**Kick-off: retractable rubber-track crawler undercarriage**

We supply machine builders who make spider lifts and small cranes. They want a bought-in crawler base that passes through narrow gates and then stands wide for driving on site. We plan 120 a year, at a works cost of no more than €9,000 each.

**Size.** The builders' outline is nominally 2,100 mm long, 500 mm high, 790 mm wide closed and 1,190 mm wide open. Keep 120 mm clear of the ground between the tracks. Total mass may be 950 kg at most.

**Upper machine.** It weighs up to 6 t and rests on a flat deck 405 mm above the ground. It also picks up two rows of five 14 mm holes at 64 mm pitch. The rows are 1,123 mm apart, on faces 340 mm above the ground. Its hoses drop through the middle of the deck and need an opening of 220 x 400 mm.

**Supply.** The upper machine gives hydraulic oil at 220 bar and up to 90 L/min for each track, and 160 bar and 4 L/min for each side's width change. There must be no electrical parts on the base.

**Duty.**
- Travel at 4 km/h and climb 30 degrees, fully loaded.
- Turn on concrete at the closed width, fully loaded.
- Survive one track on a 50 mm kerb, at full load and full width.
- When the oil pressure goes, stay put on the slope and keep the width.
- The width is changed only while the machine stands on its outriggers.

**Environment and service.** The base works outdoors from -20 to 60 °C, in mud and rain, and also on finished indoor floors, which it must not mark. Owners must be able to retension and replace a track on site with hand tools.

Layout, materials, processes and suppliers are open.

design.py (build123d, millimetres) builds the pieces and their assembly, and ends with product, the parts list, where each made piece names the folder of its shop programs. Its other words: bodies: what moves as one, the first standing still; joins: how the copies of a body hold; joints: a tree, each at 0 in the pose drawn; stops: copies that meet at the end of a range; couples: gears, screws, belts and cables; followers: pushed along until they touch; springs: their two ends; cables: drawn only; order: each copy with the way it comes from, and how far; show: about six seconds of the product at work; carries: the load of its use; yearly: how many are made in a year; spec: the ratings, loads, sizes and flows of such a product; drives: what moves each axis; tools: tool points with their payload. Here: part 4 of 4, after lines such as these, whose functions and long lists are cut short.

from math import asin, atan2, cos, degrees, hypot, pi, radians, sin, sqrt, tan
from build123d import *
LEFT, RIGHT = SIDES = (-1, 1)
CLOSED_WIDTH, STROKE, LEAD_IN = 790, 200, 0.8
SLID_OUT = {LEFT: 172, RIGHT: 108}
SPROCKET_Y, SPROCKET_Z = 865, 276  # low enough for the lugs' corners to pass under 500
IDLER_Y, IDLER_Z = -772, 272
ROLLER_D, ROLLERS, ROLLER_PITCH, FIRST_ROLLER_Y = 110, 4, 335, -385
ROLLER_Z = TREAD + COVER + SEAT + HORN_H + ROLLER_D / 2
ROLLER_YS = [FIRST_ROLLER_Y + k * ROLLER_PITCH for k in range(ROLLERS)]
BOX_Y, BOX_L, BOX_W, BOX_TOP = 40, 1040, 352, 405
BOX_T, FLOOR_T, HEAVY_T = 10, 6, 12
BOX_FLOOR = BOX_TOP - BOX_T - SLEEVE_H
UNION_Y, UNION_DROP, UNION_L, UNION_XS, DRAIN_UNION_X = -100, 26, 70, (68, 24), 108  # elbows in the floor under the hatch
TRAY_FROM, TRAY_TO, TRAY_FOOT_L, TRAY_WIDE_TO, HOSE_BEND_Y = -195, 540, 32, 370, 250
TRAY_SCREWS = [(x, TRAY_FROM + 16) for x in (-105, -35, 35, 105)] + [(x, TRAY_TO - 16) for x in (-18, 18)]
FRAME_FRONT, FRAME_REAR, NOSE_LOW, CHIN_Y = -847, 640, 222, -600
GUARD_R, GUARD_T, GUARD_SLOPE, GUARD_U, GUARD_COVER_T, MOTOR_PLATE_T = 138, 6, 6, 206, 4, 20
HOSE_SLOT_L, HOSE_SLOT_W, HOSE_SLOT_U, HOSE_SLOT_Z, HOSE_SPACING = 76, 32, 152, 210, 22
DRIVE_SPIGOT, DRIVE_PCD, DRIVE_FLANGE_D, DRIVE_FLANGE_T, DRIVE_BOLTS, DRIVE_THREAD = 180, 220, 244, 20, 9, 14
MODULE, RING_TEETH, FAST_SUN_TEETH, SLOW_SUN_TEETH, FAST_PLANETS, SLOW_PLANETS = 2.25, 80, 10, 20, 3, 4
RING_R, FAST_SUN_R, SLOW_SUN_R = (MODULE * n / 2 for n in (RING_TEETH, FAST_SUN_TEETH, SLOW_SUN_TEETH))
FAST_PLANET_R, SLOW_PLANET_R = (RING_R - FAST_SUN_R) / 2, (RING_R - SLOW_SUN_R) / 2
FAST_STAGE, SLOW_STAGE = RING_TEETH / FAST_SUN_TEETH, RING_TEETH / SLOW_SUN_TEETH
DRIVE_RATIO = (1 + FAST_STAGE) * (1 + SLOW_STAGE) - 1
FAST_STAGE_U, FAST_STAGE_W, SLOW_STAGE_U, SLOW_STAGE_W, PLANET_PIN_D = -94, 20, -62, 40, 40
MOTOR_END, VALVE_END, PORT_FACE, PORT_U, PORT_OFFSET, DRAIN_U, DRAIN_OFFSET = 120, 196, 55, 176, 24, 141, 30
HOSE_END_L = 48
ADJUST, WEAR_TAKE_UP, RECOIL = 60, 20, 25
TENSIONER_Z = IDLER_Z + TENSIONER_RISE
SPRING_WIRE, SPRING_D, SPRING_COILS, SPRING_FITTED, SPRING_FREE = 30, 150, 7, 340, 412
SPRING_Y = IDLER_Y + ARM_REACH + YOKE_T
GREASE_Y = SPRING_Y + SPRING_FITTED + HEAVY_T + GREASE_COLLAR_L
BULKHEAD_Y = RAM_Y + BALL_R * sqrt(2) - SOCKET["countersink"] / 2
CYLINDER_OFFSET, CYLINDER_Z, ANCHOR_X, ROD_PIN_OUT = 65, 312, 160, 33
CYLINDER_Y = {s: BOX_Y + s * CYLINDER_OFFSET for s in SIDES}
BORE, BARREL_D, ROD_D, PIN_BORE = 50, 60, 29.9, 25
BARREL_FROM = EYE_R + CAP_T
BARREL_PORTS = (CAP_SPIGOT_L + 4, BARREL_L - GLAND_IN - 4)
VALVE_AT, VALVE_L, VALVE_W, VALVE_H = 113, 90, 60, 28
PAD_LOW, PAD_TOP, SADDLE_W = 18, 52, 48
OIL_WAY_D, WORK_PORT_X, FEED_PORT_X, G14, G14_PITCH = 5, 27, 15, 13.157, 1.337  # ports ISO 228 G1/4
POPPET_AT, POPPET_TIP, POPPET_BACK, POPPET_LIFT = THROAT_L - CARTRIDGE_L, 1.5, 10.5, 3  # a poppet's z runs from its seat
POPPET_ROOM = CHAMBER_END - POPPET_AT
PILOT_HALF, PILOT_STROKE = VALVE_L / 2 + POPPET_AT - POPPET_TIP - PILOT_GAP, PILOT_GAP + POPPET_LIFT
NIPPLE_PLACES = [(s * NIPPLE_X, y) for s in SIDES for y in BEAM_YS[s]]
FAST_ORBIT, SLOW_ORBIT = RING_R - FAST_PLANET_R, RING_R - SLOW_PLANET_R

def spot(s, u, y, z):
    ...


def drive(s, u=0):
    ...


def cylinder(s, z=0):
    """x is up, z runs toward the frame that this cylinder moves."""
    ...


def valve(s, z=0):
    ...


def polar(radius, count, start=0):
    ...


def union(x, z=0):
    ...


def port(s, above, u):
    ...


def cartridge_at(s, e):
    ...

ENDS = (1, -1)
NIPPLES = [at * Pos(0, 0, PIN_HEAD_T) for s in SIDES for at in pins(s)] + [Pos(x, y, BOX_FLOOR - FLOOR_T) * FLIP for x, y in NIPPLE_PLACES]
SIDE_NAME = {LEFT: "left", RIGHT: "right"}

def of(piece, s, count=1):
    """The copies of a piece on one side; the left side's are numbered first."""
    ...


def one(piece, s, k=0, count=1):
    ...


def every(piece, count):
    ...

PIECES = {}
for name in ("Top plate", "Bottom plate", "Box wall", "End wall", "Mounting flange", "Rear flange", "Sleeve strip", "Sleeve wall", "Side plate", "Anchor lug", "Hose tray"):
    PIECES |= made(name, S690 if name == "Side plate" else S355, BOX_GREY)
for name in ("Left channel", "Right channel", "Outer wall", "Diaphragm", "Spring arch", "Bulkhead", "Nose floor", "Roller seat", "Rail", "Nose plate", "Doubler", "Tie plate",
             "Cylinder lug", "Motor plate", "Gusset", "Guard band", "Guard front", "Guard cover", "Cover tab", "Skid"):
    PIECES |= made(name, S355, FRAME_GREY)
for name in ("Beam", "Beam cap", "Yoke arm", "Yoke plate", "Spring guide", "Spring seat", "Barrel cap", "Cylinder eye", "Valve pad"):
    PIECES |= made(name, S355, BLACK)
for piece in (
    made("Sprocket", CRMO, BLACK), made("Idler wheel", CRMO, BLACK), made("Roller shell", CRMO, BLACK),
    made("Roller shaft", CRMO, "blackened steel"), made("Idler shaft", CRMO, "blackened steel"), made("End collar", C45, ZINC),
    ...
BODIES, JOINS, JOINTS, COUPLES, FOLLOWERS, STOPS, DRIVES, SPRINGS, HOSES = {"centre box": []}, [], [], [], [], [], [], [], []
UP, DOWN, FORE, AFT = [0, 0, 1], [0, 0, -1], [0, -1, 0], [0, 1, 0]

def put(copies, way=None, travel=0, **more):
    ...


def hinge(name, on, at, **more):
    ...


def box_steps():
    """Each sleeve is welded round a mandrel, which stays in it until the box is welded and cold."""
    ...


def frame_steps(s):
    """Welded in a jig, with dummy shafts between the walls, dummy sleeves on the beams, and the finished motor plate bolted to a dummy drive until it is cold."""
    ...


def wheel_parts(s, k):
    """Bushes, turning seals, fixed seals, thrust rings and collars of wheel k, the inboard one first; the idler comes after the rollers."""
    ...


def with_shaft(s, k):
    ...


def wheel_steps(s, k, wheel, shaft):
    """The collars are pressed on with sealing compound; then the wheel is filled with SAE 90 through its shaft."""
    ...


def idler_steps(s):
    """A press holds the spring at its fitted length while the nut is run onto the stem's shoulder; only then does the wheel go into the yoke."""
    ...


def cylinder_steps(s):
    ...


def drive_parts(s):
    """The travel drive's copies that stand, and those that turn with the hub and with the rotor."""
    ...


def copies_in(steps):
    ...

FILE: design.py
def side_unit(s):
    """Bodies, joints, drives and hoses of one track unit; gives the steps that build it."""
    side, inboard, outboard = SIDE_NAME[s], (-s, 0, 0), (s, 0, 0)
    frame, sprocket, adjuster, yoke, idler, rotor, carrier = (f"{side} {n}" for n in ("frame", "sprocket", "adjuster", "yoke", "idler", "rotor", "carrier"))
    track, weldment = one("Rubber track", s), frame_steps(s)
    fixed, with_hub, with_rotor = drive_parts(s)
    shells, shafts, bolts = of("Roller shell", s, ROLLERS), of("Roller shaft", s, ROLLERS), of("Roller bolt, thread lock", s, 2 * ROLLERS)
    shims, washers = of("Roller shim", s, 2 * ROLLERS), of("Roller washer", s, 2 * ROLLERS)
    sprocket_bolts, drive_bolts = of("Sprocket bolt, thread lock", s, DRIVE_BOLTS), of("Drive bolt, thread lock", s, DRIVE_BOLTS)
    fittings = of("Hose end", s, 2) + of("Drain hose end", s) + of("Drain plug", s)
    fast, slow = of("Fast planet", s, FAST_PLANETS), of("Slow planet", s, SLOW_PLANETS)

    # The ram's screw is tightened with the idler set in its rails, so that the ball is clamped in line with them
    steps = [{"group": f"{side} weldment", "steps": weldment}, put(f"@{side} weldment"),
             {"group": f"{side} idler set", "steps": idler_steps(s)}, put(f"@{side} idler set", FORE, BULKHEAD_Y - FRAME_FRONT + 30),
             put(one("Ram screw, thread lock", s), path=[[0, 55, 0], [0, 0, -200]]), put(one("Grease valve", s), outboard, 90),
             put(of("Nose plate", s, 2), FORE, 20), put(of("Nose screw, thread lock", s, 4), FORE, 25)]
    for k in range(ROLLERS):
        steps += [{"group": f"{side} roller {k + 1}", "steps": wheel_steps(s, k, shells[k], shafts[k])}, put(f"@{side} roller {k + 1}", DOWN, 110)]
    steps += [put(shims, DOWN, 60), put(washers[::2], inboard, 10), put(washers[1::2], outboard, 10), put(bolts[::2], inboard, 45), put(bolts[1::2], outboard, 45),
              put(fixed + with_hub + with_rotor + of("Planet carrier", s) + fast + slow, outboard, 300), put(drive_bolts, inboard, 150),
              put(one("Sprocket", s), outboard, 140), put(sprocket_bolts, outboard, 50),
              put(fittings, port(s, 0, 0).z_axis.direction, 20), put(one("Hose grommet", s), FORE, 20),
              put(one("Guard cover", s), inboard, 20), put(of("Cover screw, thread lock", s, 4), inboard, 25), put(one("Skid", s), UP, 20),
              put(of("Skid screw, thread lock", s, 4), UP, 25)]

    BODIES[frame] = (copies_in(weldment) + fixed + shafts + shims + washers + bolts + drive_bolts + fittings + [track] + of("Nose plate", s, 2)
                     + [c for n in ("Cover", "Skid", "Nose") for c in of(f"{n} screw, thread lock", s, 4)]
                     + [c for k in range(ROLLERS) for c in with_shaft(s, k)]
                     + [one(n, s) for n in ("Recoil spring", "Grease ram", "Ram screw, thread lock", "Grease valve", "Guard cover",
                                            "Hose grommet", "Skid", "Piston rod", "Rod O-ring", "Piston", "Piston seal", "Guide ring")]
                     + [one(n, s, 1, 2) for n in ("Cylinder eye", "Cylinder pin", "Pin circlip", "Grease nipple")])
    JOINTS.append({"name": f"{side} gauge", "type": "slide", "on": "centre box", "moves": frame, "at": [s * BOX_W / 2, CYLINDER_Y[s], CYLINDER_Z], "axis": [s, 0, 0],
                   "range": [-SLID_OUT[s], STROKE - SLID_OUT[s]]})
    STOPS.extend([{"joint": f"{side} gauge", "at": -SLID_OUT[s], "between": [one("Piston", s), one("Barrel cap", s)]},
                  {"joint": f"{side} gauge", "at": STROKE - SLID_OUT[s], "between": [one("Piston", s), one("Gland", s)]}])
    # 31 kN out and 20 kN in at 160 bar, 43 kN out at the relief's 220 bar; the gauge is changed with the machine on its outriggers
    # Its brake is the lock valve, which holds it without pressure
    DRIVES.append({"joint": f"{side} gauge", "by": [one("Cylinder barrel", s), one("Piston rod", s)], "rated": 31000, "peak": 43000, "speed": 30, "brake": True})

    pilot = f"{side} pilot"
    BODIES[pilot] = of("Pilot piston", s)
    JOINTS.append({"name": pilot, "type": "slide", "on": "centre box", "moves": pilot, "at": list(valve(s, PAD_TOP + VALVE_H / 2).position), "axis": [s, 0, 0],
                   "range": [-PILOT_STROKE, PILOT_STROKE], "holds_by": "load"})
    # Springs hold both poppets on their seats; pressure at one port drives the pilot piston across, and lifts the other port's poppet
    for e, cartridge, poppet, spring in zip(ENDS, *(of(name, s, 2) for name in ("Check cartridge", "Poppet", "Poppet spring"))):
        name, seat = f"{side} {'rod' if e > 0 else 'cap'} poppet", cartridge_at(s, e) * Pos(0, 0, POPPET_AT)
        BODIES[name] = [poppet]
        JOINTS.append({"name": name, "type": "slide", "on": "centre box", "moves": name, "at": list(seat.position), "axis": [s * e, 0, 0], "range": [0, POPPET_LIFT]})
        FOLLOWERS.append({"joint": name, "between": [poppet, one("Pilot piston", s)], "toward": -1})
        STOPS.extend([{"joint": pilot, "at": e * PILOT_STROKE, "between": [one("Pilot piston", s), poppet]},
                      *({"joint": name, "at": lift, "between": [poppet, cartridge]} for lift in (0, POPPET_LIFT))])
        SPRINGS.append({"copy": spring, "from": ["centre box", list((seat * Pos(0, 0, POPPET_ROOM)).position)], "to": [name, list((seat * Pos(0, 0, POPPET_BACK)).position)]})

    axis = spot(s, 0, SPROCKET_Y, SPROCKET_Z)
    BODIES[sprocket], BODIES[rotor], BODIES[carrier] = of("Sprocket", s) + sprocket_bolts + with_hub, with_rotor, of("Planet carrier", s)
    for name in (sprocket, rotor, carrier):
        hinge(name, frame, axis)
    # Two planetary stages share the hub's ring gear; the rotor is the fast stage's sun, and the carrier the slow stage's
    fast_ratio, slow_ratio = (1 + SLOW_STAGE) * RING_R / FAST_PLANET_R, RING_R / SLOW_PLANET_R
    for stage, planets, orbit, on, ratio in (("fast", fast, FAST_ORBIT, carrier, fast_ratio), ("slow", slow, SLOW_ORBIT, frame, slow_ratio)):
        for k, at in enumerate(polar(orbit, len(planets))):
            name = f"{side} {stage} planet {k + 1}"
            BODIES[name] = [planets[k]]
            hinge(name, on, (drive(s, SLOW_STAGE_U) * at).position)
            COUPLES.append({"follows": name, "drive": sprocket, "ratio": ratio, "between": [planets[k], one("Drive hub", s)], "unit": True})
    COUPLES.extend([
        {"follows": rotor, "drive": f"{side} fast planet 1", "ratio": -DRIVE_RATIO / fast_ratio, "between": [one("Motor rotor", s), fast[0]], "unit": True},
        {"follows": carrier, "drive": f"{side} slow planet 1", "ratio": -SLOW_STAGE / slow_ratio, "between": [one("Planet carrier", s), slow[0]], "unit": True}])
    # 36 cm3 x 44 at 85 % efficiency: 4.4 kNm at 205 bar, 4.7 kNm at 220 bar; 55 rpm is 4 km/h
    # Fully loaded, each side needs 4.2 kNm to turn on concrete at the closed gauge, and on 30 degrees 3.8 kNm to climb and 3.2 kNm to stand; its brake holds 4.8 kNm
    DRIVES.append({"joint": sprocket, "by": [one("Motor case", s), one("Motor rotor", s)], "rated": 4400, "peak": 4700, "speed": 330, "brake": True})

    BODIES[adjuster] = [one(n, s) for n in ("Grease cylinder", "Spring seat", "Spring washer", "Spring nut", "Ram seal", "Ram wiper")]
    BODIES[yoke] = of("Yoke plate", s) + of("Spring guide", s) + of("Yoke arm", s, 2) + of("Idler pin", s, 2) + of("Idler shaft", s) + with_shaft(s, ROLLERS)
    # Grease, shut in by its valve, holds the adjuster. A new track ends its range; a worn one lets it on by WEAR_TAKE_UP to the nose plates
    JOINTS.extend([{"name": adjuster, "type": "slide", "on": frame, "moves": adjuster, "at": list(spot(s, 0, GREASE_Y, TENSIONER_Z)), "axis": AFT, "range": [0, ADJUST],
                    "holds_by": "load"},
                   {"name": f"{side} recoil", "type": "slide", "on": adjuster, "moves": yoke, "at": list(spot(s, 0, SPRING_Y, TENSIONER_Z)), "axis": AFT,
                    "range": [0, RECOIL]}])
    STOPS.extend([{"joint": adjuster, "at": ADJUST, "between": [one("Grease cylinder", s), one("Grease ram", s)]},
                  {"joint": f"{side} recoil", "at": 0, "between": [one("Yoke plate", s), one("Spring washer", s)]},
                  {"joint": f"{side} recoil", "at": RECOIL, "between": [one("Yoke plate", s), one("Grease cylinder", s)]}])
    SPRINGS.append({"copy": one("Recoil spring", s), "from": [adjuster, list(spot(s, 0, SPRING_Y + SPRING_FITTED, TENSIONER_Z))],
                    "to": [yoke, list(spot(s, 0, SPRING_Y, TENSIONER_Z))]})

    wheels = [(f"{side} roller {k + 1}", frame, shells[k], y, ROLLER_Z) for k, y in enumerate(ROLLER_YS)] + [(idler, yoke, one("Idler wheel", s), IDLER_Y, IDLER_Z)]
    for k, (name, on, wheel, y, z) in enumerate(wheels):
        BODIES[name] = [wheel] + [c for pair in wheel_parts(s, k)[:2] for c in pair]
        hinge(name, on, spot(s, 0, y, z))
        COUPLES.append({"follows": name, "drive": sprocket, "between": [wheel, one("Sprocket", s)], "belt": track})

    # The case drain leaves by the upper port, so that the motor stays full of oil
    lines = ((13, DRAIN_UNION_X, DRAIN_OFFSET, DRAIN_U, 0.2), (19, UNION_XS[0], PORT_OFFSET, PORT_U, 0.2), (19, UNION_XS[1], -PORT_OFFSET, PORT_U, 0))
    for k, (d, x, above, u, climb) in enumerate(lines):
        mouth, slot_u = port(s, above, u) * Pos(0, 0, HOSE_END_L), HOSE_SLOT_U + (k - 1) * HOSE_SPACING
        HOSES.append({"d": d, "finish": "black rubber", "through": [
            ["centre box", list((union(s * x, -UNION_DROP) * Pos(0, UNION_L, 0)).position), AFT],
            ["centre box", [s * (x + HOSE_SPACING), HOSE_BEND_Y, BOX_FLOOR - FLOOR_T - UNION_DROP], [0.3 * s, 1, 0]],
            [frame, list(spot(s, slot_u, FRAME_REAR - GUARD_T / 2, HOSE_SLOT_Z)), [0, 1, climb]],
            [frame, list(mouth.position), list(-mouth.z_axis.direction)]]})
    return steps


ORDER = [{"group": "box", "steps": box_steps()}, put("@box")]
for s in SIDES:
    side = SIDE_NAME[s]
    pin, clip, nipple = of("Cylinder pin", s, 2), of("Pin circlip", s, 2), of("Grease nipple", s, 2)
    *cylinder_group, lock_valve = cylinder_steps(s)
    ORDER += [{"group": f"{side} cylinder", "steps": cylinder_group}, put(f"@{side} cylinder", (s, 0, 0), 400),
              put(pin[0], path=[[0, s * 65.5, 0], [s * 60, 0, 0], [0, 0, 120]]), put(nipple[0], (0, s, 0), 15), put(clip[0], (0, -s, 0), 10),
              lock_valve, put(f"@{side} lock valve", UP, 60), put(of("Valve screw", s, 6), UP, 50)]
ORDER += [put(every("Hose union", 4) + every("Drain union", 2), DOWN, 40), put(every("Hose union nut", 4) + every("Drain union nut", 2), UP, 40),
          put(every("Grease nipple", len(NIPPLES))[-len(NIPPLE_PLACES):], DOWN, 15)]
for s in SIDES:
    side = SIDE_NAME[s]
    ORDER += [{"group": f"{side} unit", "steps": side_unit(s)}, put(f"@{side} unit", (s, 0, 0), 300),
              put(one("Cylinder pin", s, 1, 2), UP, 70), put(one("Grease nipple", s, 1, 2), UP, 15), put(one("Pin circlip", s, 1, 2), DOWN, 10),
              put(one("Rubber track", s), in_place="wound")]  # levered on while the adjuster is drawn back
ORDER += [put("Hose tray-1", DOWN, 60), put(every("Tray screw, thread lock", len(TRAY_SCREWS)), DOWN, 20)]

# From each port of a lock valve to its end of the barrel
FLOWS = [{"of": "hydraulic oil", "bar": 160, "bore": 3, "in": list((valve(s, PAD_TOP + VALVE_H / 2) * Pos(e * FEED_PORT_X, VALVE_W / 2 + 5, 0)).position),
          "out": list((cylinder(s, BARREL_FROM + z) * Pos(BORE / 2 - 2.5, 0, 0)).position),
          "open": {f"{SIDE_NAME[s]} pilot": e * PILOT_STROKE}, "shut": {f"{SIDE_NAME[s]} pilot": 0}} for s in SIDES for e, z in zip((-1, 1), BARREL_PORTS)]


def both(joint, left, right=None):
    return {f"left {joint}": left, f"right {joint}": left if right is None else right}


product = {
    "name": "Retractable rubber-track crawler undercarriage",
    "yearly": 120,
    "pieces": PIECES,
    "bodies": BODIES,
    "joins": JOINS,
    "joints": JOINTS,
    "stops": STOPS,
    "couples": COUPLES,
    "followers": FOLLOWERS,
    "springs": SPRINGS,
    "drives": DRIVES,
    "tools": [{"on": "Top plate-1", "at": [0, BOX_Y, BOX_TOP], "payload_kg": 6000}],
    # There are no electrics. The upper machine supplies the oil, and its stop button takes the pressure away, which closes brakes and lock valves.
    # Travel, each side: 220 bar, 87 L/min, by two DN 12 hoses (2SC, 275 bar, bent to R130 at least) from the elbows in the floor to ports A and B, and a DN 6 case drain.
    # Gauge, each side: 160 bar, 3.5 L/min, to the two G1/4 adapters of the lock valve, and on by its pad and steel tubes to both ends of the barrel.
    "cables": HOSES,
    "order": ORDER,
    "carries": [{"on": ["Top plate-1"], "newtons": 59000}],
    "show": [{"move": both("gauge", -SLID_OUT[LEFT], -SLID_OUT[RIGHT]), "seconds": 1.5},
             {"move": both("sprocket", 360), "seconds": 2},
             {"move": both("gauge", STROKE - SLID_OUT[LEFT], STROKE - SLID_OUT[RIGHT]), "seconds": 1.5},
             {"move": both("sprocket", 180, 540), "seconds": 1.5}],
    "spec": {"size": [2100, None, 500], "grams": 750000, "use": "vehicle, outdoor", "celsius": [-20, 60], "flows": FLOWS,
             "loads": [{"in": barrel, "bar": 220} for barrel in every("Cylinder barrel", 2)],
             "work": [{"drive": f"{side} gauge", "by": "fluid", "out": f"{side} gauge", "travel": STROKE, "newtons": 20000, "rated": 31000}
                      for side in SIDE_NAME.values()]},
}
